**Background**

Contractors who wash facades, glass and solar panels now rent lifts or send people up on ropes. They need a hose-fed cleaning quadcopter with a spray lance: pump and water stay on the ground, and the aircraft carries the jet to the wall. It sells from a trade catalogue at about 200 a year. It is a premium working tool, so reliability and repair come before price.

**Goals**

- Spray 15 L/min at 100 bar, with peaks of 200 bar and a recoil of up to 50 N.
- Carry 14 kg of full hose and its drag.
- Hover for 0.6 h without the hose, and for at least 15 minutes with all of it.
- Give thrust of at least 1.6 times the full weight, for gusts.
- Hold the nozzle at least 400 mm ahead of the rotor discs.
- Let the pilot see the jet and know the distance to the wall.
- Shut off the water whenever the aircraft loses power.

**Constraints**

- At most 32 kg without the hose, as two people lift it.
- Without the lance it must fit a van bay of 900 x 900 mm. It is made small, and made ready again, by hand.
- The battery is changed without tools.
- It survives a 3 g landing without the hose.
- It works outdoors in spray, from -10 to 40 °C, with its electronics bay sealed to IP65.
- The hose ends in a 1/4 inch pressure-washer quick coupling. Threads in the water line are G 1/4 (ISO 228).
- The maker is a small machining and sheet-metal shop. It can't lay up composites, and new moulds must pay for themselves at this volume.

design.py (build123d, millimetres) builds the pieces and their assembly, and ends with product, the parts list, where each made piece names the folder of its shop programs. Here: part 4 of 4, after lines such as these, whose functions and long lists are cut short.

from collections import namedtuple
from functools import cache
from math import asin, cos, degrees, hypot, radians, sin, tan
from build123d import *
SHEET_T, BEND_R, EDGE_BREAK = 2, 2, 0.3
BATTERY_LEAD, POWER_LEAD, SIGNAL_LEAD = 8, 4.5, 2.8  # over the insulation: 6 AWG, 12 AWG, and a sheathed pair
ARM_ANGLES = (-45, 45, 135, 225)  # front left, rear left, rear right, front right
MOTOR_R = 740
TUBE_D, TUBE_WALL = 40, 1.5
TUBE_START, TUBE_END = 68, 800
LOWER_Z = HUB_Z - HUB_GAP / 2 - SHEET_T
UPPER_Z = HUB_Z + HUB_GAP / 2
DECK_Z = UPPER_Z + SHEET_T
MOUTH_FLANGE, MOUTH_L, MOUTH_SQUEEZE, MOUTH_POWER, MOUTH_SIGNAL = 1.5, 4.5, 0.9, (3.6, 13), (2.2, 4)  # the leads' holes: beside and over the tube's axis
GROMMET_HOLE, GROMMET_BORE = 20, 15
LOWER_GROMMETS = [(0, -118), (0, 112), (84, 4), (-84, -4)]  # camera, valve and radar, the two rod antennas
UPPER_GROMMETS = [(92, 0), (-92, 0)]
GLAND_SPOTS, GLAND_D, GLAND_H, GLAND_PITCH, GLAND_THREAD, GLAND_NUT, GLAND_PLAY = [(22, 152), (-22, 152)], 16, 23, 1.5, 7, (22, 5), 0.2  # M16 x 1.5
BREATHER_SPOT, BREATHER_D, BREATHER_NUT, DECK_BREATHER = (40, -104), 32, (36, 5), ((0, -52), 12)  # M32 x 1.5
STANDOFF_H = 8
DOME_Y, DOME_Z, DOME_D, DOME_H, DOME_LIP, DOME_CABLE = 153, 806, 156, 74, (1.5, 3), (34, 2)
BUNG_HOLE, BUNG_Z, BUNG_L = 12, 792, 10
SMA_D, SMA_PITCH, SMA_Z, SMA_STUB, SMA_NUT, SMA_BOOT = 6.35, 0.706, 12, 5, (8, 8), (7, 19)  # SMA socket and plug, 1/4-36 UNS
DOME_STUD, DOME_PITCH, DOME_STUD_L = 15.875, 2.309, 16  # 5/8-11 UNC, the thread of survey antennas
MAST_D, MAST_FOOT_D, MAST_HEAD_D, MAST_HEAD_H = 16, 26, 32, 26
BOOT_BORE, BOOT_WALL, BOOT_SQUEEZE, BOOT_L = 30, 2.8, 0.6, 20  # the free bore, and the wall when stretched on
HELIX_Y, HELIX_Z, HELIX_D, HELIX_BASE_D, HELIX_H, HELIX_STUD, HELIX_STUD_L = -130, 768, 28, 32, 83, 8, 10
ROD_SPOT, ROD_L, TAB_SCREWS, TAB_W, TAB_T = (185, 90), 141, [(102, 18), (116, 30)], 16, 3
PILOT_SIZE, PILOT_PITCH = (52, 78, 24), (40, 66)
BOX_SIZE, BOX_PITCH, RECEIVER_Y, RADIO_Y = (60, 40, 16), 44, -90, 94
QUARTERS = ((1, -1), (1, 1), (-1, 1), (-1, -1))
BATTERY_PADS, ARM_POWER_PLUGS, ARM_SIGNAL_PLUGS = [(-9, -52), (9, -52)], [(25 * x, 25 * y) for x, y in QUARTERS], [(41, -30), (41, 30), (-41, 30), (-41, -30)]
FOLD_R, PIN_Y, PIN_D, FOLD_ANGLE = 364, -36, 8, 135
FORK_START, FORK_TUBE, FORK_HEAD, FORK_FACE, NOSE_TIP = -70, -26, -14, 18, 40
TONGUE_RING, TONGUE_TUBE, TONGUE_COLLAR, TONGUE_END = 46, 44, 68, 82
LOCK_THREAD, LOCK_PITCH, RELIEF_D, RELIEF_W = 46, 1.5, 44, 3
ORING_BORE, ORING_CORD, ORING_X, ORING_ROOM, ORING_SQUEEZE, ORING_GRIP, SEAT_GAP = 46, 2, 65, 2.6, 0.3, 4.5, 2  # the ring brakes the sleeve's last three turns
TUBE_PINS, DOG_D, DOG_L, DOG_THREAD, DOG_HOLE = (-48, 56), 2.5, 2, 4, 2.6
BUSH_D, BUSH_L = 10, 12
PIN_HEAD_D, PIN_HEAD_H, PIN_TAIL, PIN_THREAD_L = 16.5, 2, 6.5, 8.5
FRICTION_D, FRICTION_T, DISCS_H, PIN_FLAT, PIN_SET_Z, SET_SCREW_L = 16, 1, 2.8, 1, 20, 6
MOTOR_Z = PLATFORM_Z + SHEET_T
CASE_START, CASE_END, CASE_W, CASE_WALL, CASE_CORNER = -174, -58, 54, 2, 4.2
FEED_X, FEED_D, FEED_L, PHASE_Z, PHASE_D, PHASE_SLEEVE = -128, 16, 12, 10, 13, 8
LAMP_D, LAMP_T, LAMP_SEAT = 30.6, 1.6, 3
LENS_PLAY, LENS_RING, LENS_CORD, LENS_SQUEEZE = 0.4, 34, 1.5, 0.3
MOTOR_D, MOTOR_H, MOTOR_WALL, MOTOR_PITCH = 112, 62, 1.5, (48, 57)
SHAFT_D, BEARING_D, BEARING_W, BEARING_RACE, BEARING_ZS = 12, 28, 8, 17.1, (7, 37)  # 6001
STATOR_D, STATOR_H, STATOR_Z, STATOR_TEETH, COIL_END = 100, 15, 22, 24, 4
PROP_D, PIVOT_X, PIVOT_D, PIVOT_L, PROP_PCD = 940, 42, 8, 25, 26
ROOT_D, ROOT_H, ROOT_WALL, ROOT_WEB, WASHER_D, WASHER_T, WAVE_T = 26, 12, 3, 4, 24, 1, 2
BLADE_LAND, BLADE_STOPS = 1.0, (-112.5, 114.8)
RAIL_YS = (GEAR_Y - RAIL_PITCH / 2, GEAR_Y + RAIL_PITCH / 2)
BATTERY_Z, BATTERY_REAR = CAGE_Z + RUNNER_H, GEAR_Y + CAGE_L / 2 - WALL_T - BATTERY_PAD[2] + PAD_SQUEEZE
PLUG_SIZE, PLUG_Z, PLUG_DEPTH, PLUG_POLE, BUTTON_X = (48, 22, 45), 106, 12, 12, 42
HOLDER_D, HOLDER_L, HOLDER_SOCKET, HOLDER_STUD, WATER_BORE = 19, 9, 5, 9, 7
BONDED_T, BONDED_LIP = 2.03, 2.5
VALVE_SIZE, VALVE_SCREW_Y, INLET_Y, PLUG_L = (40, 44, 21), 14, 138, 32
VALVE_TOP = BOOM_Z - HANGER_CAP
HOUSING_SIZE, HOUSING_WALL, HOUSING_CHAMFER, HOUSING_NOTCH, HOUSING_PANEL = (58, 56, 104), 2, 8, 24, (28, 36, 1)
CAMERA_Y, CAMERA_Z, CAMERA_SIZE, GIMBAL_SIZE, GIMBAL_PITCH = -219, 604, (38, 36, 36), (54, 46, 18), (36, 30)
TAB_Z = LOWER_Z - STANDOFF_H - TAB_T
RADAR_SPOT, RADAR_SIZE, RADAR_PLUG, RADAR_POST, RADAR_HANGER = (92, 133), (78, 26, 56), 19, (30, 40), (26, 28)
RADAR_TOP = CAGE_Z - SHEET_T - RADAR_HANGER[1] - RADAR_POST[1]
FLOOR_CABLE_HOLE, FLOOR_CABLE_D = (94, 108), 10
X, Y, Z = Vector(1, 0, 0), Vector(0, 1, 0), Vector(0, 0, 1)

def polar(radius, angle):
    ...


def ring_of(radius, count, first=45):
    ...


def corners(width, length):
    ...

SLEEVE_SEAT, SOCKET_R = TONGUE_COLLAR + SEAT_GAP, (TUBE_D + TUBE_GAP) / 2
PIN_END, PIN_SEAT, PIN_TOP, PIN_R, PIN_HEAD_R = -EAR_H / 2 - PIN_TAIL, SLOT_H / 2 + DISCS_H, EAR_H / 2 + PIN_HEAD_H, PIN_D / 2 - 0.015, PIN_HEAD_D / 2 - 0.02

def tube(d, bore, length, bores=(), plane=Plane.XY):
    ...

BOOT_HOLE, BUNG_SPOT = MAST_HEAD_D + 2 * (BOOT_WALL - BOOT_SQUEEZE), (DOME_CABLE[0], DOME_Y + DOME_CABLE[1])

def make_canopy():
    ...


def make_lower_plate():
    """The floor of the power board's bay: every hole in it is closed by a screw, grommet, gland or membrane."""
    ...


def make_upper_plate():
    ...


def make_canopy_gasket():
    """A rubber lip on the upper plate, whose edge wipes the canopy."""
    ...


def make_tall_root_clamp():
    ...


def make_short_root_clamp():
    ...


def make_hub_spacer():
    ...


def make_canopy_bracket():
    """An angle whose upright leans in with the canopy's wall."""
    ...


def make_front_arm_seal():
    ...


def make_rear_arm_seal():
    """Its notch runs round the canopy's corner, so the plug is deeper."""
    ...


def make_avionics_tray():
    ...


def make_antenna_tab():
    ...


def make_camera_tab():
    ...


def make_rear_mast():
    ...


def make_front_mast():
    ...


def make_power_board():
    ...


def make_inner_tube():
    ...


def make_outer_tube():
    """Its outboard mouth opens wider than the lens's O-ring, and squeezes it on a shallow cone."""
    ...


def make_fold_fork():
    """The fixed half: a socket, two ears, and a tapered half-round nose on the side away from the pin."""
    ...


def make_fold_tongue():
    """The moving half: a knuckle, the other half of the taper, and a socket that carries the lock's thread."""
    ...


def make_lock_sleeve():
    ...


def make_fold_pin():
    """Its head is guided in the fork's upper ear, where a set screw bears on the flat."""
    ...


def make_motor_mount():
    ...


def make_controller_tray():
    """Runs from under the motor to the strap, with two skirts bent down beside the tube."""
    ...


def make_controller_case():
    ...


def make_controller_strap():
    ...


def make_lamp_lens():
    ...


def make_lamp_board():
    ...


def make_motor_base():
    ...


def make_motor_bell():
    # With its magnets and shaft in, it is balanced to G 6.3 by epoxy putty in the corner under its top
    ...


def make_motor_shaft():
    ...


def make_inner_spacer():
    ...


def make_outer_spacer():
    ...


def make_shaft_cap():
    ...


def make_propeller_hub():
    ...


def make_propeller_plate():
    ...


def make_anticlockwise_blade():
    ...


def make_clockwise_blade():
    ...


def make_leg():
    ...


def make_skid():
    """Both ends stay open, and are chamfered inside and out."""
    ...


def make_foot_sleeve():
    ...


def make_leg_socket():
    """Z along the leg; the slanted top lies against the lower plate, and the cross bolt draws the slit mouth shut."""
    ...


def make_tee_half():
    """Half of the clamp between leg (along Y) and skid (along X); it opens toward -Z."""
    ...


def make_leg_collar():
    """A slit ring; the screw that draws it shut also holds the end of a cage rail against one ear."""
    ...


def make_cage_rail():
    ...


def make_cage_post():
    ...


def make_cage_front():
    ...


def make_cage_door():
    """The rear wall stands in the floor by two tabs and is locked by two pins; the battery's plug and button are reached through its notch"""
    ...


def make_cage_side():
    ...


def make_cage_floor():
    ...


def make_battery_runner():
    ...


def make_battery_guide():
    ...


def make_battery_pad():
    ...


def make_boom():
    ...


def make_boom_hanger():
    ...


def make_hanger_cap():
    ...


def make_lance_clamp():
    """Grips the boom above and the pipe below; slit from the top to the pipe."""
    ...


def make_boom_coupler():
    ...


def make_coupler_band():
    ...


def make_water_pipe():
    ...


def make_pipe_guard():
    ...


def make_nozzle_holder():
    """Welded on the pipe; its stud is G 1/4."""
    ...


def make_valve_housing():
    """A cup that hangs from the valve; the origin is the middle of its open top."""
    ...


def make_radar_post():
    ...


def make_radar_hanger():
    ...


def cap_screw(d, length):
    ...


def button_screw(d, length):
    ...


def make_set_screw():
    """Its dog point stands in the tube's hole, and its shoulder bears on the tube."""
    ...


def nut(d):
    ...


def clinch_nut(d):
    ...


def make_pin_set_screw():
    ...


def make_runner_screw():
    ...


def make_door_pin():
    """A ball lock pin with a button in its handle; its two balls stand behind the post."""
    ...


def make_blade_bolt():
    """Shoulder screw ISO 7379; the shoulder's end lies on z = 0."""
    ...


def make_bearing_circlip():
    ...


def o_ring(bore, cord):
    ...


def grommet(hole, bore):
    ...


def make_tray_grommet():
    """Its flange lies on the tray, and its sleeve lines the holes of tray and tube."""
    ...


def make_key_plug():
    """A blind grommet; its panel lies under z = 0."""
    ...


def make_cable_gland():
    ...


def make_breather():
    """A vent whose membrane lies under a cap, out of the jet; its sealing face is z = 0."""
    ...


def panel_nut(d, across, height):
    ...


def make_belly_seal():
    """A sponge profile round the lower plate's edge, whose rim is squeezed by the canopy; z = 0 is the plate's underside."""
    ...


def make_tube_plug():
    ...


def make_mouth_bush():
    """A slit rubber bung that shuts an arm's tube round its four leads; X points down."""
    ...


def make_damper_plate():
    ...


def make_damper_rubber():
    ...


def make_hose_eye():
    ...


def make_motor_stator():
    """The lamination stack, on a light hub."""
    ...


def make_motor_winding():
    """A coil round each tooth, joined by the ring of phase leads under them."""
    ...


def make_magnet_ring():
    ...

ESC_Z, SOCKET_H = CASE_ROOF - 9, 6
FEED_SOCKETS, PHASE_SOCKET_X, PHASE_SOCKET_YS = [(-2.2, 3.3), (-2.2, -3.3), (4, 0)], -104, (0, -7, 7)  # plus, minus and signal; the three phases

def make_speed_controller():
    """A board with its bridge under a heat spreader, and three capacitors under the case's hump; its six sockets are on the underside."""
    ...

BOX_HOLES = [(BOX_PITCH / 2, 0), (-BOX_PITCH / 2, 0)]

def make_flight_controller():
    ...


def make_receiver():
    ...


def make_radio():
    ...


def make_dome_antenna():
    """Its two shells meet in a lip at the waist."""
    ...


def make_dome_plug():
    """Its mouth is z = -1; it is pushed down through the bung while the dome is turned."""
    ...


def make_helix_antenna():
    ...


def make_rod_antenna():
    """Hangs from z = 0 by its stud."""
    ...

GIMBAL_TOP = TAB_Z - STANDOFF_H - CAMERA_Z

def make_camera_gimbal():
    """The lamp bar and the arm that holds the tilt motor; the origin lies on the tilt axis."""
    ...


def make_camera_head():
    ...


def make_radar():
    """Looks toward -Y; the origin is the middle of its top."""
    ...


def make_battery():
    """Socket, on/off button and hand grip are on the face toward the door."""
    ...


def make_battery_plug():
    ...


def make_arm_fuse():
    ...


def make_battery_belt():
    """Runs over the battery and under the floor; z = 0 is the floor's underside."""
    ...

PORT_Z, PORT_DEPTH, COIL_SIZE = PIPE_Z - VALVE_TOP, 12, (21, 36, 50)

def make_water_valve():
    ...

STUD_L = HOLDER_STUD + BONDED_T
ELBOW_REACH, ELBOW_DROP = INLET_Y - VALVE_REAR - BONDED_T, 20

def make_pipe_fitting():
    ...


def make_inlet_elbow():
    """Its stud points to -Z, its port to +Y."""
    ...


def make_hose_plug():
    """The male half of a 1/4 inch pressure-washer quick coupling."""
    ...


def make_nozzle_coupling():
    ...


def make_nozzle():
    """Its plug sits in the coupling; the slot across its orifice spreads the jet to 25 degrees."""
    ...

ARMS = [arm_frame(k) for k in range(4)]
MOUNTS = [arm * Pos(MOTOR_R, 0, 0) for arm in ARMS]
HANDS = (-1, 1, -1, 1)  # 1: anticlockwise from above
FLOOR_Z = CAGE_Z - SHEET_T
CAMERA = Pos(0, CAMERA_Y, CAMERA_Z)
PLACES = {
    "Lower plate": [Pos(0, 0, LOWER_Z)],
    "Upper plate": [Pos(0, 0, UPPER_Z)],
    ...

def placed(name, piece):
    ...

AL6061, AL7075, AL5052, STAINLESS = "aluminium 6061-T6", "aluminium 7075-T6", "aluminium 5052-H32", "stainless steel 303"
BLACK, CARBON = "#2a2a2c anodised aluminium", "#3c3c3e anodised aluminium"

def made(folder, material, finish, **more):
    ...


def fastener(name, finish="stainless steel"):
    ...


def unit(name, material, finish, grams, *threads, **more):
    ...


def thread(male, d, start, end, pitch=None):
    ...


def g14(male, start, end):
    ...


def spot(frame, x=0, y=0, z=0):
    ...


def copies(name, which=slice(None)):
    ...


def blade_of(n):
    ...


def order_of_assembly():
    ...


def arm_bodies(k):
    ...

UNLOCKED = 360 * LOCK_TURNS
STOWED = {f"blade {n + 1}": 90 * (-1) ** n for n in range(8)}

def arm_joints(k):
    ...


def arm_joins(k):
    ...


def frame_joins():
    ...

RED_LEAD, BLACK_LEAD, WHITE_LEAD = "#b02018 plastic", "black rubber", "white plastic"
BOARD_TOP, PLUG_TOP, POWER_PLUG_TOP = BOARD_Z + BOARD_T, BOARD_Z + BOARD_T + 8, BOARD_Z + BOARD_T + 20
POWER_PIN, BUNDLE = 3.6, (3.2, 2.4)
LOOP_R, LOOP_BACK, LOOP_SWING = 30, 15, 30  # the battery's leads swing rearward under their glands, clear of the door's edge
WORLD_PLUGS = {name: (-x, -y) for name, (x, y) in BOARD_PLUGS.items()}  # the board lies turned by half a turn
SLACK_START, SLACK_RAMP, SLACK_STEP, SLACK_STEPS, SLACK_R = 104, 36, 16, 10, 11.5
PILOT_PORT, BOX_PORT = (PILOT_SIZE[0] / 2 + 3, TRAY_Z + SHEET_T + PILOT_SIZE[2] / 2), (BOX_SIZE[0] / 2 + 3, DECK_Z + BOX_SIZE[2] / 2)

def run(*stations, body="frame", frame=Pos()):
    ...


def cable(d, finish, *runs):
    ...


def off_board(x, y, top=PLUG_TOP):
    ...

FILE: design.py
def through_fold(k, y, z):
    """A loose coil in the inner tube holds 80 mm of slack; the folded arm draws about 70, and so does a controller that is lifted to be unplugged."""
    turn = SLACK_R * radians(90) / SLACK_STEP
    coil = [((SLACK_START + SLACK_RAMP + n * SLACK_STEP, y + SLACK_R * c, z + SLACK_R * s), (1, -turn * s, turn * c)) for n in range(SLACK_STEPS + 1)
            for c, s in [polar(1, 90 * n)]]
    inner = run(((SLACK_START, y, z), X), *coil, ((FOLD_R + FORK_TUBE, y, z), X), ((FOLD_R + FORK_HEAD, y, z), X), frame=ARMS[k])
    return inner + run(((FOLD_R + TONGUE_TUBE, y, z), X), ((MOTOR_R + CASE_START, y, z), X), body=f"arm {k + 1}", frame=ARMS[k])


def arm_cables(k):
    def outer(*stations):
        return run(*stations, body=f"arm {k + 1}", frame=MOUNTS[k])

    def feed(n):
        x, y = FEED_SOCKETS[n]
        return outer(((FEED_X + 0.7 * x, 0.7 * y, TUBE_D / 2 - 2), Z), ((FEED_X + 0.7 * x, 0.7 * y, MOTOR_Z), Z), ((FEED_X + x, y, ESC_Z - SOCKET_H), Z))

    def mouth(side, hole):
        return run(*[((TUBE_START + x, side * hole[0], hole[1]), X) for x in (-MOUTH_FLANGE, MOUTH_L)], frame=ARMS[k])

    def power(side, finish):
        pin = Vector(ARM_POWER_PLUGS[k]) + Vector(polar(side * POWER_PIN, ARM_ANGLES[k] + 90))
        crest = run(((TUBE_START - 18, side * POWER_PIN, 18), X), frame=ARMS[k])
        return cable(POWER_LEAD, finish, off_board(pin.X, pin.Y, POWER_PLUG_TOP), crest, mouth(side, MOUTH_POWER), through_fold(k, side * BUNDLE[0], BUNDLE[1]), feed(side < 0))

    def signal(side, end):
        x, y = ARM_SIGNAL_PLUGS[k]
        return cable(SIGNAL_LEAD, BLACK_LEAD, off_board(x, y + 2 * side * QUARTERS[k][0]), mouth(side, MOUTH_SIGNAL), through_fold(k, side * BUNDLE[1], -BUNDLE[1]), end)

    lamp = outer(((TUBE_END - MOTOR_R - 20, 0, 0), X), ((TUBE_END - MOTOR_R + LAMP_SEAT - LAMP_T, 0, 0), X))
    lead_z = MOTOR_Z + PHASE_Z
    phases = [cable(POWER_LEAD, BLACK_LEAD, outer(((PHASE_SOCKET_X, socket, ESC_Z - SOCKET_H / 2), X), ((CASE_END - CASE_WALL - 2, y, lead_z + z), X),
                                                  ((2 * MOTOR_WALL - MOTOR_D / 2, y, lead_z + z), X),
                                                  ((11 - STATOR_D / 2, 2 * y, MOTOR_Z + STATOR_Z - COIL_END - 1.5), (1, 0, 0.9))))
              for socket, (y, z) in zip(PHASE_SOCKET_YS, ring_of(2.7, 3, 90))]
    return [power(1, RED_LEAD), power(-1, BLACK_LEAD), signal(1, feed(2)), signal(-1, lamp), *phases]


def battery_cables():
    """Each lead makes a loop behind the cage, so that the plug is drawn with a whole hand and hangs clear of the battery's way."""
    y, z, (gland_x, gland_y), (pad_x, pad_y) = BATTERY_REAR - PLUG_DEPTH + PLUG_SIZE[2], BATTERY_Z + PLUG_Z, GLAND_SPOTS[0], map(abs, BATTERY_PADS[0])
    bend, mouth, crest = 3.25 * BATTERY_LEAD, LOWER_Z - GLAND_H, BOARD_TOP + 30
    loop_y, (out_x, out_y) = y + LOOP_BACK, polar(bend, LOOP_SWING)
    stations = [((PLUG_POLE, y, z), (0, 1, 0)), ((PLUG_POLE, loop_y, z + 1), (0, 1, 0.15)), ((PLUG_POLE + LOOP_R, loop_y + LOOP_R, z + 12), (1, 0, 0.3)),
                ((PLUG_POLE + 2 * LOOP_R, loop_y, mouth - bend - 4), (0, -1, 0.2)), ((gland_x + out_x, gland_y + out_y, mouth - bend), (-out_x, -out_y, 0)),
                ((gland_x, gland_y, mouth), (0, 0, 1)), ((gland_x, gland_y, crest - bend), (0, 0, 1)),
                ((gland_x, gland_y - bend, crest), (0, -1, 0)), ((pad_x, pad_y + bend, crest), (0, -1, 0)), ((pad_x, pad_y, crest - bend), (0, 0, -1)),
                ((pad_x, pad_y, BOARD_TOP), (0, 0, -1))]
    return [cable(BATTERY_LEAD, BLACK_LEAD, run(*[((side * at[0], *at[1:]), (side * to[0], *to[1:])) for at, to in stations])) for side in (1, -1)]


def through_plate(x, y, z, heading):
    """Straight through a plate whose underside is at z."""
    return run(*[((x, y, z + SHEET_T / 2 + 4 * side * heading.Z), heading) for side in (-1, 1)])


def deck_cables():
    (px, pz), (bx, bz), (right, left) = PILOT_PORT, BOX_PORT, [x for x, _ in UPPER_GROMMETS]
    pilot = cable(5, BLACK_LEAD, off_board(*WORLD_PLUGS["pilot"]), run(((-54, 0, 704), -X), ((left + 18, 0, 703), -X)), through_plate(left, 0, UPPER_Z, Z),
                  run(((left, 0, pz - 18), Z), ((left + 18, 0, pz), X), ((-px, 0, pz), X)))
    links = [cable(3, BLACK_LEAD, run(((-px, 24 * side, pz), -X), ((-52, 52 * side, (pz + bz) / 2), (0, side, -0.4)), ((-bx, y - 7 * side, bz), X)))
             for y, side in ((RECEIVER_Y, -1), (RADIO_Y, 1))]
    supply = cable(SIGNAL_LEAD, BLACK_LEAD, off_board(*WORLD_PLUGS["radio"]), run(((27, -53, 704), Z), ((36, -34, 719), (0.6, 1, 0)), ((76, -4, 707), X)),
                   through_plate(right, -4, UPPER_Z, Z), run(((84, 20, 742), (-0.5, 1, 0)), ((bx, RADIO_Y - 8, bz), -X)))
    dome_x, dome_y = BUNG_SPOT
    dome = cable(4, WHITE_LEAD, run(((bx, RECEIVER_Y - 6, bz), X), ((72, -62, 748), Y), ((76, 20, 764), Y), ((62, 96, 746), Y), ((44, 136, 752), (-0.6, 1, 0.6)),
                                    ((dome_x, dome_y, 780), Z), ((dome_x, dome_y, DOME_Z + SMA_Z - SMA_NUT[1] - SMA_BOOT[1]), Z)))
    helix = cable(3, BLACK_LEAD, run(((-bx, RECEIVER_Y - 6, bz), -X), ((-49, -113, 738), -Y), ((-30, HELIX_Y, 744), X), ((-12, HELIX_Y, HELIX_Z - 4), Z),
                                     ((-12, HELIX_Y, HELIX_Z), Z)))
    inward = (Vector(TAB_SCREWS[0]) - Vector(ROD_SPOT)).normalized()
    below = [(Vector(*ROD_SPOT, TAB_Z - 7) + inward * 5, inward), ((*TAB_SCREWS[0], TAB_Z - 10), inward), ((*LOWER_GROMMETS[2], LOWER_Z - 2), Z),
             ((*LOWER_GROMMETS[2], LOWER_Z + 4), Z), ((right, 5, UPPER_Z - 3), Z), ((right, 5, DECK_Z + 3), Z)]
    rods = [cable(2, BLACK_LEAD, run(*below, frame=Rot(0, 0, 90 - 90 * side)), run(((side * 90, 26, 735 + 6 * (1 - side)), Y), ((side * bx, RADIO_Y + 8, bz), X * -side)))
            for side in (1, -1)]
    return [pilot, *links, supply, dome, helix, *rods]


def payload_cables():
    (_, front), (_, rear), (hole_x, hole_y), right = *LOWER_GROMMETS[:2], FLOOR_CABLE_HOLE, UPPER_GROMMETS[0][0]
    gimbal_y, gimbal_z = CAMERA_Y + GIMBAL_SIZE[1] / 2, CAMERA_Z + GIMBAL_TOP - GIMBAL_SIZE[2] / 2

    def to_camera(x):
        return through_plate(x, front, LOWER_Z, -Z) + run(((x, front - 24, gimbal_z), -Y), ((x, gimbal_y, gimbal_z), -Y))

    def past_battery(dy):
        return (through_plate(0, rear + dy, LOWER_Z, -Z) + run(((24, rear + dy, 636), X), ((hole_x - 22, hole_y + dy, 632), X), ((hole_x, hole_y + dy, 610), -Z))
                + through_plate(hole_x, hole_y + dy, FLOOR_Z, -Z))

    camera = cable(3, BLACK_LEAD, off_board(*WORLD_PLUGS["camera"]), run(((24, -4, 706), (-1, -1, 0.2)), ((12, -44, 705), -Y), ((6, -96, 700), (-0.2, -1, -0.4))), to_camera(2))
    video = cable(3, BLACK_LEAD, run(((BOX_PORT[0], RADIO_Y, BOX_PORT[1]), X), ((86, 24, 750), (0.3, -1, 0))), through_plate(right - 3, 1, UPPER_Z, -Z),
                  run(((72, 1, 702), -X), ((22, -14, 716), (-1, -1, 0)), ((0, -94, 714), (-0.1, -1, -0.3))), to_camera(-2))
    coil_x, coil_z = COIL_SIZE[0] / 2, VALVE_TOP - VALVE_SIZE[2] - COIL_SIZE[2] / 2
    gap_x = (VALVE_SIZE[0] + HOUSING_SIZE[0]) / 4 - HOUSING_WALL / 2
    valve = cable(3, BLACK_LEAD, off_board(*WORLD_PLUGS["valve"]), run(((24, 4, 711), (-1, 1, 0.1)), ((2, 46, 712), Y), ((2, 92, 698), (0, 1, -0.6))),
                  past_battery(-1.6),
                  run(((70, 98, 436), (-1, -0.4, -0.3)), ((36, 80, 424), (-1, -0.7, -0.5)), ((gap_x, RAIL_YS[1], VALVE_TOP - 6), -Z),
                      ((gap_x, RAIL_YS[1], coil_z + 13), -Z), ((coil_x, RAIL_YS[1], coil_z), -X)))
    plug_x, plug_z = RADAR_SPOT[0] + RADAR_SIZE[0] / 2 + RADAR_PLUG, RADAR_TOP + 4 - RADAR_SIZE[2] / 2
    radar = cable(3, BLACK_LEAD, off_board(*WORLD_PLUGS["radar"]), run(((-12, -30, 706), (0.5, 1, 0.1)), ((-2, 46, 712), Y), ((-2, 96, 700), (0, 1, -0.7))), past_battery(1.6),
                  run(((116, 116, 412), (1, 0.3, -0.6)), ((plug_x + 14, RADAR_SPOT[1] - 4, plug_z + 14), -Z), ((plug_x, RADAR_SPOT[1], plug_z), -X)))
    return [camera, video, valve, radar]


def harness():
    return [*battery_cables(), *[lead for k in range(4) for lead in arm_cables(k)], *deck_cables(), *payload_cables()]


def work_show():
    locks, folds, rotors = ([f"{name} {k + 1}" for k in range(4)] for name in ("lock", "fold", "rotor"))
    return [{"move": {**STOWED, **dict.fromkeys(locks, UNLOCKED)}, "seconds": 0.8}, {"move": dict.fromkeys(folds, FOLD_ANGLE), "seconds": 1},
            {"move": dict.fromkeys(folds, 0), "seconds": 1},
            {"move": dict.fromkeys([*STOWED, *locks], 0), "seconds": 0.8}, {"light": True, "seconds": 0.2},
            {"move": {**dict.fromkeys(rotors, 1080), "camera tilt": 70}, "seconds": 1.5, "steady": True},
            {"move": {**dict.fromkeys(rotors, 2160), "camera tilt": -30}, "seconds": 1.5, "steady": True}]


if __name__ == "__main__":
    assembly = Compound(children=[
        *placed("Lower plate", make_lower_plate()),  # Lower plate
        *placed("Upper plate", make_upper_plate()),  # Upper plate
        *placed("Tall root clamp", make_tall_root_clamp()),  # Tall root clamp
        *placed("Short root clamp", make_short_root_clamp()),  # Short root clamp
        *placed("Root bolt, thread lock", cap_screw(4, 60)),  # Root bolt, thread lock
        *placed("Root nut", nut(4)),  # Root nut
        *placed("Hub spacer", make_hub_spacer()),  # Hub spacer
        *placed("Plate screw, thread lock", button_screw(4, 10)),  # Plate screw, thread lock
        *placed("Hub grommet", grommet(GROMMET_HOLE, GROMMET_BORE)),  # Hub grommet
        *placed("Cable gland", make_cable_gland()),  # Cable gland
        *placed("Gland nut", panel_nut(GLAND_D, *GLAND_NUT)),  # Gland nut
        *placed("Membrane vent", make_breather()),  # Membrane vent
        *placed("Vent nut", panel_nut(BREATHER_D, *BREATHER_NUT)),  # Vent nut
        *placed("Key hole plug", make_key_plug()),  # Key hole plug
        *placed("Belly seal", make_belly_seal()),  # Belly seal
        *placed("Power board", make_power_board()),  # Power board
        *placed("Arm fuse", make_arm_fuse()),  # Arm fuse
        *placed("Standoff", tube(6, 3.2, STANDOFF_H)),  # Standoff
        *placed("Standoff screw", cap_screw(3, 20)),  # Standoff screw
        *placed("Gimbal screw, nylon patch", cap_screw(3, 16)),  # Gimbal screw, nylon patch
        *placed("Standoff nut", nut(3)),  # Standoff nut
        *placed("Canopy", make_canopy()),  # Canopy
        *placed("Canopy gasket", make_canopy_gasket()),  # Canopy gasket
        *placed("Canopy bracket", make_canopy_bracket()),  # Canopy bracket
        *placed("Bracket screw", button_screw(3, 8)),  # Bracket screw
        *placed("Bracket nut", nut(3)),  # Bracket nut
        *placed("Canopy nut", clinch_nut(3)),  # Canopy nut
        *placed("Canopy screw, nylon patch", button_screw(3, 8)),  # Canopy screw, nylon patch
        *placed("Damper plate", make_damper_plate()),  # Damper plate
        *placed("Damper rubber", make_damper_rubber()),  # Damper rubber
        *placed("Damper screw, thread lock", button_screw(4, 6)),  # Damper screw, thread lock
        *placed("Avionics tray", make_avionics_tray()),  # Avionics tray
        *placed("Flight controller", make_flight_controller()),  # Flight controller
        *placed("Receiver", make_receiver()),  # Receiver
        *placed("Radio", make_radio()),  # Radio
        *placed("Avionics screw, thread lock", button_screw(3, 8)),  # Avionics screw, thread lock
        *placed("Rear mast", make_rear_mast()),  # Rear mast
        *placed("Front mast", make_front_mast()),  # Front mast
        *placed("Mast screw, thread lock", button_screw(5, 10)),  # Mast screw, thread lock
        *placed("Dome antenna", make_dome_antenna()),  # Dome antenna
        *placed("Helix antenna", make_helix_antenna()),  # Helix antenna
        *placed("Antenna boot", tube(MAST_HEAD_D + 2 * BOOT_WALL, BOOT_BORE, BOOT_L)),  # Antenna boot
        *placed("Cable bung", tube(BUNG_HOLE + 1.2, SMA_BOOT[0] - 0.4, BUNG_L)),  # Cable bung
        *placed("Dome plug", make_dome_plug()),  # Dome plug
        *placed("Antenna tab", make_antenna_tab()),  # Antenna tab
        *placed("Rod antenna", make_rod_antenna()),  # Rod antenna
        *placed("Antenna nut, thread lock", nut(6)),  # Antenna nut, thread lock
        *placed("Camera tab", make_camera_tab()),  # Camera tab
        *placed("Camera gimbal", make_camera_gimbal()),  # Camera gimbal
        *placed("Camera head", make_camera_head()),  # Camera head
        *placed("Inner tube", make_inner_tube()),  # Inner tube
        *placed("Mouth bush", make_mouth_bush()),  # Mouth bush
        *placed("Front arm seal", make_front_arm_seal()),  # Front arm seal
        *placed("Rear arm seal", make_rear_arm_seal()),  # Rear arm seal
        *placed("Fold fork", make_fold_fork()),  # Fold fork
        *placed("Fold tongue", make_fold_tongue()),  # Fold tongue
        *placed("Fold bush", tube(BUSH_D + 0.04, PIN_D, BUSH_L)),  # Fold bush
        *placed("Fold pin", make_fold_pin()),  # Fold pin
        *placed("Friction washer", tube(FRICTION_D, 8.4, FRICTION_T)),  # Friction washer
        *placed("Disc spring pack", tube(FRICTION_D, 8.2, DISCS_H)),  # Disc spring pack
        *placed("Pin nut, thread lock", nut(8)),  # Pin nut, thread lock
        *placed("Pin set screw, thread lock", make_pin_set_screw()),  # Pin set screw, thread lock
        *placed("Tube pin, thread lock", make_set_screw()),  # Tube pin, thread lock
        *placed("Lock ring", o_ring(ORING_BORE, ORING_CORD)),  # Lock ring
        *placed("Lock sleeve", make_lock_sleeve()),  # Lock sleeve
        *placed("Outer tube", make_outer_tube()),  # Outer tube
        *placed("Motor mount", make_motor_mount()),  # Motor mount
        *placed("Pinch screw", cap_screw(4, 16)),  # Pinch screw
        *placed("Pinch nut", nut(4)),  # Pinch nut
        *placed("Locating screw, thread lock", button_screw(4, 6)),  # Locating screw, thread lock
        *placed("Controller tray", make_controller_tray()),  # Controller tray
        *placed("Tray grommet", make_tray_grommet()),  # Tray grommet
        *placed("Controller strap", make_controller_strap()),  # Controller strap
        *placed("Strap screw, thread lock", button_screw(3, 8)),  # Strap screw, thread lock
        *placed("Controller case", make_controller_case()),  # Controller case
        *placed("Speed controller", make_speed_controller()),  # Speed controller
        *placed("Case screw, thread lock", button_screw(3, 8)),  # Case screw, thread lock
        *placed("Lead sleeve", tube(PHASE_D + 0.2, PHASE_D - 2, PHASE_SLEEVE)),  # Lead sleeve
        *placed("Lamp lens", make_lamp_lens()),  # Lamp lens
        *placed("Lens ring", o_ring(LENS_RING, LENS_CORD)),  # Lens ring
        *placed("Lamp board", make_lamp_board()),  # Lamp board
        *placed("Motor base", make_motor_base()),  # Motor base
        *placed("Motor screw, thread lock", cap_screw(4, 14)),  # Motor screw, thread lock
        *placed("Motor stator", make_motor_stator()),  # Motor stator
        *placed("Motor winding", make_motor_winding()),  # Motor winding
        *placed("Bearing outer ring", tube(BEARING_D, BEARING_RACE + 0.1, BEARING_W)),  # Bearing outer ring
        *placed("Bearing inner ring", tube(BEARING_RACE, SHAFT_D, BEARING_W)),  # Bearing inner ring
        *placed("Outer spacer", make_outer_spacer()),  # Outer spacer
        *placed("Inner spacer", make_inner_spacer()),  # Inner spacer
        *placed("Bearing circlip", make_bearing_circlip()),  # Bearing circlip
        *placed("Motor bell", make_motor_bell()),  # Motor bell
        *placed("Magnet ring", make_magnet_ring()),  # Magnet ring
        *placed("Motor shaft", make_motor_shaft()),  # Motor shaft
        *placed("Shaft cap", make_shaft_cap()),  # Shaft cap
        *placed("Shaft screw, thread lock", button_screw(5, 12)),  # Shaft screw, thread lock
        *placed("Propeller hub", make_propeller_hub()),  # Propeller hub
        *placed("Propeller plate", make_propeller_plate()),  # Propeller plate
        *placed("Propeller screw, thread lock", cap_screw(4, 50)),  # Propeller screw, thread lock
        *placed("Clockwise blade", make_clockwise_blade()),  # Clockwise blade
        *placed("Anticlockwise blade", make_anticlockwise_blade()),  # Anticlockwise blade
        *placed("Blade bush", tube(BUSH_D + 0.04, PIVOT_D, BUSH_L)),  # Blade bush
        *placed("Blade washer", tube(WASHER_D, 8.4, WASHER_T)),  # Blade washer
        *placed("Wave spring", tube(14, 8.6, WAVE_T)),  # Wave spring
        *placed("Blade bolt", make_blade_bolt()),  # Blade bolt
        *placed("Leg socket", make_leg_socket()),  # Leg socket
        *placed("Socket screw, thread lock", button_screw(4, 10)),  # Socket screw, thread lock
        *placed("Leg", make_leg()),  # Leg
        *placed("Leg bolt", cap_screw(4, 35)),  # Leg bolt
        *placed("Leg nut", nut(4)),  # Leg nut
        *placed("Leg collar", make_leg_collar()),  # Leg collar
        *placed("Collar screw", cap_screw(4, 30)),  # Collar screw
        *placed("Collar nut", nut(4)),  # Collar nut
        *placed("Tee half", make_tee_half()),  # Tee half
        *placed("Tee screw", cap_screw(3, 12)),  # Tee screw
        *placed("Tee bolt", cap_screw(3, 30)),  # Tee bolt
        *placed("Tee nut", nut(3)),  # Tee nut
        *placed("Skid", make_skid()),  # Skid
        *placed("Foot sleeve", make_foot_sleeve()),  # Foot sleeve
        *placed("Cage floor", make_cage_floor()),  # Cage floor
        *placed("Floor grommet", grommet(FLOOR_CABLE_D, FLOOR_CABLE_D - 3)),  # Floor grommet
        *placed("Cage rail", make_cage_rail()),  # Cage rail
        *placed("Rail screw, thread lock", button_screw(4, 10)),  # Rail screw, thread lock
        *placed("Hose eye", make_hose_eye()),  # Hose eye
        *placed("Cage post", make_cage_post()),  # Cage post
        *placed("Cage front", make_cage_front()),  # Cage front
        *placed("Cage side", make_cage_side()),  # Cage side
        *placed("Cage door", make_cage_door()),  # Cage door
        *placed("Cage screw, thread lock", button_screw(3, 8)),  # Cage screw, thread lock

        *placed("Door pin", make_door_pin()),  # Door pin
        *placed("Battery runner", make_battery_runner()),  # Battery runner
        *placed("Runner screw", make_runner_screw()),  # Runner screw
        *placed("Battery guide", make_battery_guide()),  # Battery guide
        *placed("Guide screw, thread lock", button_screw(4, 20)),  # Guide screw, thread lock
        *placed("Battery pad", make_battery_pad()),  # Battery pad
        *placed("Battery", make_battery()),  # Battery
        *placed("Battery plug", make_battery_plug()),  # Battery plug
        *placed("Battery belt", make_battery_belt()),  # Battery belt
        *placed("Radar hanger", make_radar_hanger()),  # Radar hanger
        *placed("Radar post", make_radar_post()),  # Radar post
        *placed("Radar", make_radar()),  # Radar
        *placed("Radar screw, nylon patch", cap_screw(5, 80)),  # Radar screw, nylon patch
        *placed("Boom hanger", make_boom_hanger()),  # Boom hanger
        *placed("Hanger screw, thread lock", button_screw(4, 25)),  # Hanger screw, thread lock
        *placed("Hanger cap", make_hanger_cap()),  # Hanger cap
        *placed("Cap screw, thread lock", cap_screw(4, 25)),  # Cap screw, thread lock
        *placed("Valve screw, thread lock", cap_screw(4, 45)),  # Valve screw, thread lock
        *placed("Boom", make_boom()),  # Boom
        *placed("Boom plug", make_tube_plug()),  # Boom plug
        *placed("Boom coupler", make_boom_coupler()),  # Boom coupler
        *placed("Coupler band", make_coupler_band()),  # Coupler band
        *placed("Band screw, thread lock", cap_screw(3, 12)),  # Band screw, thread lock
        *placed("Lance clamp", make_lance_clamp()),  # Lance clamp
        *placed("Lug screw, thread lock", cap_screw(3, 12)),  # Lug screw, thread lock
        *placed("Waist screw, thread lock", cap_screw(3, 16)),  # Waist screw, thread lock
        *placed("Water pipe", make_water_pipe()),  # Water pipe
        *placed("Pipe guard", make_pipe_guard()),  # Pipe guard
        *placed("Nozzle holder", make_nozzle_holder()),  # Nozzle holder
        *placed("Nozzle coupling", make_nozzle_coupling()),  # Nozzle coupling
        *placed("Nozzle", make_nozzle()),  # Nozzle
        *placed("Water valve", make_water_valve()),  # Water valve
        *placed("Pipe fitting", make_pipe_fitting()),  # Pipe fitting
        *placed("Inlet elbow", make_inlet_elbow()),  # Inlet elbow
        *placed("Hose plug", make_hose_plug()),  # Hose plug
        *placed("Bonded seal ring", tube(20.57, 16.4, BONDED_T)),  # Bonded seal ring
        *placed("Bonded seal lip", tube(16.4, 13.74, BONDED_LIP)),  # Bonded seal lip
        *placed("Valve housing", make_valve_housing()),  # Valve housing
        *placed("Housing screw, nylon patch", cap_screw(3, 16)),  # Housing screw, nylon patch
    ])

    MOTOR = "brushless outrunner motor kit, stator 100 x 15, N38SH magnets, 110 KV, 14S, 5 N m, sensorless"
    CAMERA_UNIT = "single-axis gimbal camera with lamp bar, 12 V 6 W, servo motor with potentiometer, 0.3 N m"
    NOZZLE_SET = "pressure-washer quick coupling G 1/4 with 25 degree nozzle, orifice 1.5, O-ring sealed, 280 bar"
    DAMPER, BONDED_SEAL = "silicone gel mount 15 x 15 M4, two tapped holes, 0.5 N/mm", "bonded seal G 1/4, 13.74 x 20.57 x 2.03, nitrile, 400 bar"
    BUSH, BUSH_STRIP = "wrapped composite bush 8 x 10 x 12", "mild steel strip with sintered bronze and PTFE lining"
    pieces = {
        "Lower plate": made("lower_plate", AL7075, BLACK),
        "Upper plate": made("upper_plate", AL7075, BLACK),
        "Tall root clamp": made("tall_root_clamp", AL6061, BLACK),
        "Short root clamp": made("short_root_clamp", AL6061, BLACK),
        "Hub spacer": made("hub_spacer", AL6061, BLACK),
        "Power board": made("power_board", "FR4", "green plastic"),
        "Canopy": made("canopy", "ASA", "#e6e6e6 plastic"),
        "Canopy gasket": made("canopy_gasket", "rubber EPDM", "black rubber"),
        "Canopy bracket": made("canopy_bracket", AL5052, BLACK),
        "Avionics tray": made("avionics_tray", AL5052, BLACK),
        "Rear mast": made("rear_mast", AL6061, BLACK),
        "Front mast": made("front_mast", AL6061, BLACK),
        "Antenna tab": made("antenna_tab", AL7075, BLACK),
        "Camera tab": made("camera_tab", AL7075, BLACK),
        "Inner tube": made("inner_tube", AL6061, CARBON),
        "Front arm seal": made("front_arm_seal", "rubber EPDM", "black rubber"),
        "Rear arm seal": made("rear_arm_seal", "rubber EPDM", "black rubber"),
        "Fold fork": made("fold_fork", AL6061, BLACK),
        "Fold tongue": made("fold_tongue", AL6061, BLACK, threads=[thread(True, LOCK_THREAD, (TONGUE_COLLAR + RELIEF_W, 0, 0), (TONGUE_END, 0, 0), LOCK_PITCH)]),
        "Fold pin": made("fold_pin", STAINLESS, "stainless steel", threads=[thread(True, PIN_D, (0, 0, PIN_END), (0, 0, PIN_END + PIN_THREAD_L))]),
        "Lock sleeve": made("lock_sleeve", AL6061, BLACK, threads=[thread(False, LOCK_THREAD, (0, 0, SLEEVE_SEAT), (0, 0, TONGUE_END), LOCK_PITCH)]),
        "Outer tube": made("outer_tube", AL6061, CARBON),
        "Motor mount": made("motor_mount", AL6061, BLACK),
        "Controller tray": made("controller_tray", AL5052, BLACK),
        "Controller strap": made("controller_strap", AL6061, BLACK),
        "Controller case": made("controller_case", AL6061, BLACK),
        "Lamp lens": made("lamp_lens", "PC", "clear"),
        "Lamp board": made("lamp_board", "FR4", "white plastic"),
        "Motor base": made("motor_base", AL6061, BLACK),
        "Outer spacer": made("outer_spacer", AL6061, "plain aluminium"),
        "Inner spacer": made("inner_spacer", STAINLESS, "stainless steel"),
        "Motor bell": made("motor_bell", AL6061, BLACK),
        "Motor shaft": made("motor_shaft", STAINLESS, "stainless steel"),
        "Shaft cap": made("shaft_cap", STAINLESS, "stainless steel"),
        "Propeller hub": made("propeller_hub", AL6061, BLACK),
        "Propeller plate": made("propeller_plate", AL7075, BLACK),
        "Clockwise blade": made("clockwise_blade", "PA6-GF30", "#303032 plastic"),
        "Anticlockwise blade": made("anticlockwise_blade", "PA6-GF30", "#303032 plastic"),
        "Leg socket": made("leg_socket", AL6061, BLACK),
        "Leg": made("leg", AL7075, CARBON),
        "Leg collar": made("leg_collar", AL6061, BLACK),
        "Tee half": made("tee_half", "PA6-GF30", "black plastic"),
        "Skid": made("skid", AL7075, CARBON),
        "Foot sleeve": made("foot_sleeve", "foam", "#38383a plastic"),
        "Cage floor": made("cage_floor", AL5052, CARBON),
        "Cage rail": made("cage_rail", AL6061, BLACK),
        "Cage post": made("cage_post", AL6061, BLACK),
        "Cage front": made("cage_front", AL5052, CARBON),
        "Cage side": made("cage_side", AL5052, CARBON),
        "Cage door": made("cage_door", AL5052, CARBON),
        "Battery runner": made("battery_runner", "acetal (POM)", "black plastic"),
        "Battery guide": made("battery_guide", "acetal (POM)", "black plastic"),
        "Battery pad": made("battery_pad", "foam", "black rubber"),
        "Radar hanger": made("radar_hanger", AL6061, "plain aluminium"),
        "Radar post": made("radar_post", AL6061, BLACK),
        "Boom hanger": made("boom_hanger", AL6061, BLACK),
        "Hanger cap": made("hanger_cap", AL6061, BLACK),
        "Boom": made("boom", AL7075, CARBON),
        "Boom coupler": made("boom_coupler", AL6061, BLACK),
        "Coupler band": made("coupler_band", AL6061, BLACK),
        "Lance clamp": made("lance_clamp", AL6061, BLACK),
        "Water pipe": made("water_pipe", "stainless steel 316", "black paint"),
        "Pipe guard": made("pipe_guard", "rubber EPDM", "black rubber"),
        "Nozzle holder": made("nozzle_holder", "stainless steel 316", "stainless steel"),
        "Valve housing": made("valve_housing", "PA12", "#a4a4a8 plastic"),
        "Root bolt, thread lock": fastener("ISO4762 M4x60"),
        "Root nut": fastener("ISO10511 M4"),
        "Plate screw, thread lock": fastener("ISO7380 M4x10"),
        "Standoff screw": fastener("ISO4762 M3x20"),
        "Gimbal screw, nylon patch": fastener("ISO4762 M3x16"),
        "Standoff nut": fastener("ISO10511 M3"),
        "Bracket screw": fastener("ISO7380 M3x8"),
        "Bracket nut": fastener("ISO10511 M3"),
        "Canopy nut": fastener("CLINCH M3"),
        "Canopy screw, nylon patch": fastener("ISO7380 M3x8"),
        "Damper screw, thread lock": fastener("ISO7380 M4x6"),
        "Avionics screw, thread lock": fastener("ISO7380 M3x8"),
        "Mast screw, thread lock": fastener("ISO7380 M5x10"),
        "Antenna nut, thread lock": fastener("ISO4035 M6"),
        "Pin nut, thread lock": fastener("ISO4035 M8"),
        "Pin set screw, thread lock": fastener("ISO4026 M4x6"),
        "Lock ring": fastener("ORING 46x2", "black rubber"),
        "Pinch screw": fastener("ISO4762 M4x16"),
        "Pinch nut": fastener("ISO10511 M4"),
        "Locating screw, thread lock": fastener("ISO7380 M4x6"),
        "Strap screw, thread lock": fastener("ISO7380 M3x8"),
        "Case screw, thread lock": fastener("ISO7380 M3x8"),
        "Lens ring": fastener("ORING 34x1.5", "black rubber"),
        "Motor screw, thread lock": fastener("ISO4762 M4x14"),
        "Bearing outer ring": fastener("BEARING 6001"),  # sealed, with clearance C3
        "Bearing inner ring": fastener("BEARING 6001"),
        "Shaft screw, thread lock": fastener("ISO7380 M5x12"),
        "Propeller screw, thread lock": fastener("ISO4762 M4x50"),
        "Socket screw, thread lock": fastener("ISO7380 M4x10"),
        "Leg bolt": fastener("ISO4762 M4x35"),
        "Leg nut": fastener("ISO10511 M4"),
        "Collar screw": fastener("ISO4762 M4x30"),
        "Collar nut": fastener("ISO10511 M4"),
        "Tee screw": fastener("ISO4762 M3x12"),
        "Tee bolt": fastener("ISO4762 M3x30"),
        "Tee nut": fastener("ISO10511 M3"),
        "Rail screw, thread lock": fastener("ISO7380 M4x10"),
        "Runner screw": fastener("TAPPING 3.5x13"),
        "Guide screw, thread lock": fastener("ISO7380 M4x20"),
        "Cage screw, thread lock": fastener("ISO7380 M3x8"),
        "Radar screw, nylon patch": fastener("ISO4762 M5x80"),
        "Hanger screw, thread lock": fastener("ISO7380 M4x25"),
        "Cap screw, thread lock": fastener("ISO4762 M4x25"),
        "Valve screw, thread lock": fastener("ISO4762 M4x45"),
        "Band screw, thread lock": fastener("ISO4762 M3x12"),
        "Lug screw, thread lock": fastener("ISO4762 M3x12"),
        "Waist screw, thread lock": fastener("ISO4762 M3x16"),
        "Housing screw, nylon patch": fastener("ISO4762 M3x16"),
        "Hub grommet": unit("rubber membrane grommet for a 20 mm hole, 20 x 15, 2 mm panel", "rubber", "black rubber", 2, flexible=True),
        "Tray grommet": unit("rubber sleeve grommet for a 16 mm hole, bore 12, sleeve 12 long", "rubber", "black rubber", 1.8, flexible=True),
        "Key hole plug": unit("rubber blind grommet for a 10 mm hole, 2 mm panel", "rubber", "black rubber", 0.6, flexible=True),
        "Cable gland": unit("nylon cable gland M16 x 1.5 with sealing ring, tightened on an 8 mm lead, IP68", "PA6", "black plastic", 6.4,
                            thread(True, GLAND_D, (0, 0, 0), (0, 0, -GLAND_THREAD), GLAND_PITCH)),
        "Gland nut": unit("nylon lock nut M16 x 1.5", "PA6", "black plastic", 1.3, thread(False, GLAND_D, (0, 0, 0), (0, 0, GLAND_NUT[1]), GLAND_PITCH)),
        "Membrane vent": unit("screw-in membrane vent M32 x 1.5, 16 l/min at 12 mbar, with O-ring, IP68", "PA6", "black plastic", 12,
                              thread(True, BREATHER_D, (0, 0, 0), (0, 0, -GLAND_THREAD - 2), GLAND_PITCH)),
        "Vent nut": unit("nylon lock nut M32 x 1.5", "PA6", "black plastic", 2, thread(False, BREATHER_D, (0, 0, 0), (0, 0, BREATHER_NUT[1]), GLAND_PITCH)),
        "Belly seal": unit("self-adhesive EPDM sponge L-profile 7 x 4, cut from the roll", "foam", "black rubber", 8, flexible=True),
        "Floor grommet": unit("rubber grommet for a 10 mm hole, 10 x 7, 2 mm panel", "rubber", "black rubber", 0.6, flexible=True),
        "Lead sleeve": unit("silicone cable sleeve 13 x 11, 8 long", "silicone", "black rubber", 0.4, flexible=True),
        "Boom plug": unit("ribbed end plug for tube 20 x 1", "LDPE", "black plastic", 1.4),
        "Wave spring": unit("crest-to-crest wave spring 8.6 x 14, three turns, free length 4.5, 60 N at 2", "stainless spring steel 301", "stainless steel", 0.4),
        "Disc spring pack": unit("three nested disc springs DIN 2093 A, 16 x 8.2 x 0.9, stainless, free height 3.05, 3000 N at 2.8", "stainless spring steel 301", "stainless steel", 3.2),
        "Friction washer": unit("phosphor bronze washer M8, 8.4 x 16 x 1", "phosphor bronze", "bronze", 1.3),
        "Tube pin, thread lock": unit("dog-point set screw M4 x 6, ISO 4028, stainless A2", "stainless steel 304", "stainless steel", 0.4,
                                      thread(True, 4, (0, 0, 0), (0, 0, -DOG_THREAD))),
        "Mouth bush": unit("slit rubber sealing insert for a 37 mm bore, two holes 4.5 and two 2.8", "rubber EPDM", "black rubber", 7, flexible=True),
        "Antenna boot": unit("EPDM hose of 30 bore, cut to 20", "rubber EPDM", "black rubber", 6, flexible=True),
        "Cable bung": unit("slit cable bung for a 12 mm hole and a 7 mm lead", "silicone", "white plastic", 1, flexible=True),
        "Dome plug": unit("SMA plug with moulded boot, on its coaxial lead, IP67", "brass", "white plastic", 5, thread(False, SMA_D, (0, 0, 0), (0, 0, -SMA_STUB), SMA_PITCH)),
        "Standoff": unit("aluminium round spacer M3 x 8, plain, outside 6", "aluminium", "plain aluminium", 0.45),
        "Damper plate": unit(DAMPER, "zinc steel", "zinc steel", 2.3, thread(False, 4, (0, 0, 0), (0, 0, 5))),
        "Damper rubber": unit(DAMPER, "silicone", "black rubber", 2.4, flexible=True),
        "Fold bush": unit(BUSH, BUSH_STRIP, "tin-plated steel", 2.5),
        "Blade bush": unit(BUSH, BUSH_STRIP, "tin-plated steel", 2.5),
        "Bearing circlip": unit("bore circlip DIN 472 28 x 1.2, groove 29.4 x 1.3", "spring steel", "blackened spring steel", 1.8, flexible=True),
        "Blade washer": unit("ptfe washer M8, 8.4 x 24 x 1", "ptfe", "white plastic", 0.9),
        "Blade bolt": unit("shoulder screw 8 x 25, M6, ISO 7379, stainless A2, with thread lock", "stainless steel 304", "stainless steel", 17,
                           thread(True, 6, (0, 0, -2.6), (0, 0, -11))),
        "Door pin": unit("ball lock pin 5 x 12, round handle with lanyard, stainless, 10 kN double shear", "stainless steel 304", "stainless steel", 14),
        "Hose eye": unit("eye bolt M6, 75 kg, stainless A2", "stainless steel 304", "blackened steel", 45, thread(True, 6, (0, 0, 0), (0, 0, -13))),
        "Bonded seal ring": unit(BONDED_SEAL, "stainless steel 316", "stainless steel", 2),
        "Bonded seal lip": unit(BONDED_SEAL, "rubber NBR", "black rubber", 0.15),
        "Motor stator": unit(MOTOR, "electrical steel M270-35A", "dark grey paint", 210),
        "Motor winding": unit(MOTOR, "copper", "copper", 115),
        "Magnet ring": unit(MOTOR, "steel with NdFeB magnets", "nickel", 140),
        "Speed controller": unit("field-oriented speed controller, 14S, 80 A lasting, 200 A peak, potted, PWM input, bullet sockets", "FR4", "green plastic", 85),
        "Flight controller": unit("flight controller with gyros, accelerometers, barometer and compass, 5 V 3 W", "aluminium", "dark grey paint", 110,
                                  *[thread(False, 3, (x, y, 0), (x, y, 8)) for x, y in corners(*PILOT_PITCH)]),
        "Receiver": unit("two-antenna RTK positioning receiver, 5 V 2 W", "aluminium", "dark grey paint", 50,
                         *[thread(False, 3, (x, y, 0), (x, y, 8)) for x, y in BOX_HOLES]),
        "Radio": unit("2.4 GHz control and video radio, 12 V 5 W", "aluminium", "dark grey paint", 55, *[thread(False, 3, (x, y, 0), (x, y, 8)) for x, y in BOX_HOLES]),
        "Dome antenna": unit("GNSS survey antenna 156 mm, 5/8-11 UNC, SMA socket", "ASA", "#f0f0f0 plastic", 260,
                             thread(False, DOME_STUD, (0, 0, 0), (0, 0, DOME_STUD_L + 2), DOME_PITCH),
                             thread(True, SMA_D, (*DOME_CABLE, SMA_Z), (*DOME_CABLE, SMA_Z - SMA_STUB), SMA_PITCH)),
        "Helix antenna": unit("GNSS helical antenna 28 mm, M8, with lead", "PC", "black plastic", 35, thread(False, HELIX_STUD, (0, 0, 0), (0, 0, HELIX_STUD_L + 2))),
        "Rod antenna": unit("2.4 GHz rod antenna 141 mm, M6 stud, with lead", "PC", "black plastic", 14, thread(True, 6, (0, 0, 0), (0, 0, 7))),
        "Camera gimbal": unit(CAMERA_UNIT, "ABS", "black plastic", 55, *[thread(False, 3, (x, y, GIMBAL_TOP), (x, y, GIMBAL_TOP - 8)) for x, y in corners(*GIMBAL_PITCH)]),
        "Camera head": unit(CAMERA_UNIT, "ABS", "#626264 plastic", 40),
        "Radar": unit("77 GHz distance radar, 12 V 2 W, CAN", "PC", "#3a3a3e plastic", 95, thread(False, 5, (0, 0, 0), (0, 0, -12))),
        "Battery": unit("lithium battery pack 14S, 51.8 V 56 Ah, 320 A, with on/off button, protection board, fuse and thermistor", "PC-ABS V0", "#141414 plastic", 11200),
        "Arm fuse": unit("soldered fuse 80 A, 75 V DC, blows within 1 s at 320 A", "PA6", "white plastic", 2),
        "Battery plug": unit("anti-spark battery plug, two poles, keyed, sealed, 300 A", "PA6", "black plastic", 70),
        "Battery belt": unit("hook-and-loop battery strap 25 x 750", "fabric", "black fabric", 18, flexible=True),  # it closes under the floor
        "Water valve": unit("solenoid water valve 2/2, G 1/4, 315 bar, 12 V 10 W, closed without current", "stainless steel 316", "stainless steel", 500,
                            *[g14(False, (0, side * VALVE_SIZE[1] / 2, PORT_Z), (0, side * (VALVE_SIZE[1] / 2 - PORT_DEPTH), PORT_Z)) for side in (1, -1)],
                            *[thread(False, 3, (side * VALVE_SIZE[0] / 2, y, PORT_Z), (side * (VALVE_SIZE[0] / 2 - 9), y, PORT_Z)) for side in (1, -1)
                              for y in (VALVE_SCREW_Y, -VALVE_SCREW_Y)]),
        "Pipe fitting": unit("compression fitting G 1/4 for 10 mm pipe, 315 bar", "stainless steel 316", "blackened steel", 48, g14(True, (0, 0, 0), (0, 0, -STUD_L))),
        "Inlet elbow": unit("long adjustable elbow G 1/4, male and female, 315 bar", "stainless steel 316", "stainless steel", 90, g14(True, (0, 0, 0), (0, 0, -STUD_L)),
                            g14(False, (0, ELBOW_DROP, ELBOW_REACH), (0, ELBOW_DROP - PORT_DEPTH, ELBOW_REACH))),
        "Hose plug": unit("pressure-washer quick coupling plug G 1/4, 350 bar", "stainless steel 316", "stainless steel", 32, g14(True, (0, 0, 0), (0, 0, -STUD_L))),
        "Nozzle coupling": unit(NOZZLE_SET, "stainless steel 316", "stainless steel", 35, g14(False, (0, 0, 0), (0, 0, HOLDER_STUD + 1))),
        "Nozzle": unit(NOZZLE_SET, "stainless steel 316", "#4fd6a8 plastic", 16),
    }

    product = {
        "name": "hose-fed cleaning quadcopter with spray lance",
        "yearly": 200,
        "balances": True,
        "pieces": pieces,
        "bodies": {"frame": ["Lower plate-1"], **{name: parts for k in range(4) for name, parts in arm_bodies(k).items()}, "camera": ["Camera head-1"]},
        "joins": [*[join for k in range(4) for join in arm_joins(k)], *frame_joins()],
        "joints": [*[joint for k in range(4) for joint in arm_joints(k)],
                   {"name": "camera tilt", "type": "hinge", "on": "frame", "moves": "camera", "at": spot(CAMERA), "axis": [1, 0, 0], "range": [-90, 90]}],
        "stops": [*[{"joint": f"fold {k + 1}", "at": angle, "between": [f"Fold tongue-{k + 1}", f"Fold fork-{k + 1}"]} for k in range(4) for angle in (0, FOLD_ANGLE)],
                  *[{"joint": f"blade {n + 1}", "at": HANDS[n // 2] * stop, "between": [blade_of(n), f"Propeller hub-{n // 2 + 1}"]} for n in range(8)
                    for stop in BLADE_STOPS]],
        # At 60 A a controller turns its propeller at 3500 rpm, with 7.6 N m and 184 N of thrust; the peak torque only speeds it up, below 2100 rpm.
        "drives": [*[{"joint": f"rotor {k + 1}", "by": [f"Motor stator-{k + 1}", f"Magnet ring-{k + 1}"], "rated": 5, "peak": 12, "speed": 3500 * 6} for k in range(4)],
                   {"joint": "camera tilt", "by": ["Camera gimbal-1", "Camera head-1"], "rated": 0.1, "peak": 0.3, "speed": 60}],
        # The hose, 14 kg full of water at 60 m, hangs on its own bridle between both eyes, ahead of the valve, and not on one
        "tools": [{"on": "Hose eye-1", "at": spot(PLACES["Hose eye"][0], z=32), "payload_kg": 14}],
        # Supply rails:
        #   51.8 V: battery, 300 A anti-spark plug, two 6 AWG leads, shunts and an 80 A fuse for each arm on the power board. Four controllers at full throttle draw 240 A; a hover with the hose takes 120.
        #   The pack is 10.2 kg of high-energy pouch cells in a thin shell: it gives 168 A lasting, and its 320 A only for seconds.
        #   The battery's button and its plug, both behind the cage, cut the drives and so shut the water; the pilot's stop comes by radio.
        #   12 V, 1.7 A, avionics: fused converter on the power board, for radio, radar and the 5 V regulator.
        #   12 V, 1.7 A, loads: second fused converter, for valve, camera and the four lamps.
        #   5 V, 2 A: regulator on the power board, for the flight controller and, through it, the receiver; they take 1 A.
        # Each motor: three 12 AWG phase leads with 4 mm bullet plugs, in the sockets of its speed controller. No encoder, no brake.
        # Each arm keeps its own harness, fed in from the hub's end: two 12 AWG leads from an XT60 on the power board and a signal lead, with plugs of 6 mm at most in the controller's sockets.
        # The speed controllers are set to draw 60 A at most, which their XT60 plugs bear.
        # Flight controller: one lead to the power board (5 V, four motor signals, valve and tilt signals, current, voltage, CAN to the radar), one to the receiver, one to the radio.
        # The board's small plugs are keyed by count and series: arms PH 4, flight controller PH 12, valve PH 2, camera PH 3, radar PH 5, radio XH 2.
        # Valve: MOSFET and diode on the power board. Camera and its tilt servo: 12 V and tilt signal from the power board, video to the radio. Antennas: a coaxial lead each.
        "cables": harness(),
        "order": order_of_assembly(),
        "show": work_show(),
        "carries": [{"on": copies("Hose eye"), "newtons": 140}],
        # The blade bolts' seats are finish-reamed through plate and hub as a pair, which then stays together
        "tolerances": {"together": [["Propeller hub", "Propeller plate"]]},
        # Deck and power bay are sealed to IP 65 and breathe through one membrane; the motors are open, with varnished windings, and the controllers are potted.
        "spec": {"grams": 28360, "volts": 51.8, "watts": 3800, "run_hours": 0.6, "ip": 65, "use": "outdoor, wet", "celsius": [-10, 40],
                 "mates": [["Inlet elbow-1", "G1/4"]],
                 "loads": [{"on": "Nozzle-1", "newtons": 71, "way": [0, 1, 0]}, {"in": "Water pipe-1", "bar": 200}],
                 "flows": [{"of": "water", "bar": 100, "in": spot(PLACES["Hose plug"][0], z=PLUG_L - 3), "out": spot(PLACES["Nozzle"][0], z=5), "bore": 6}]},
    }
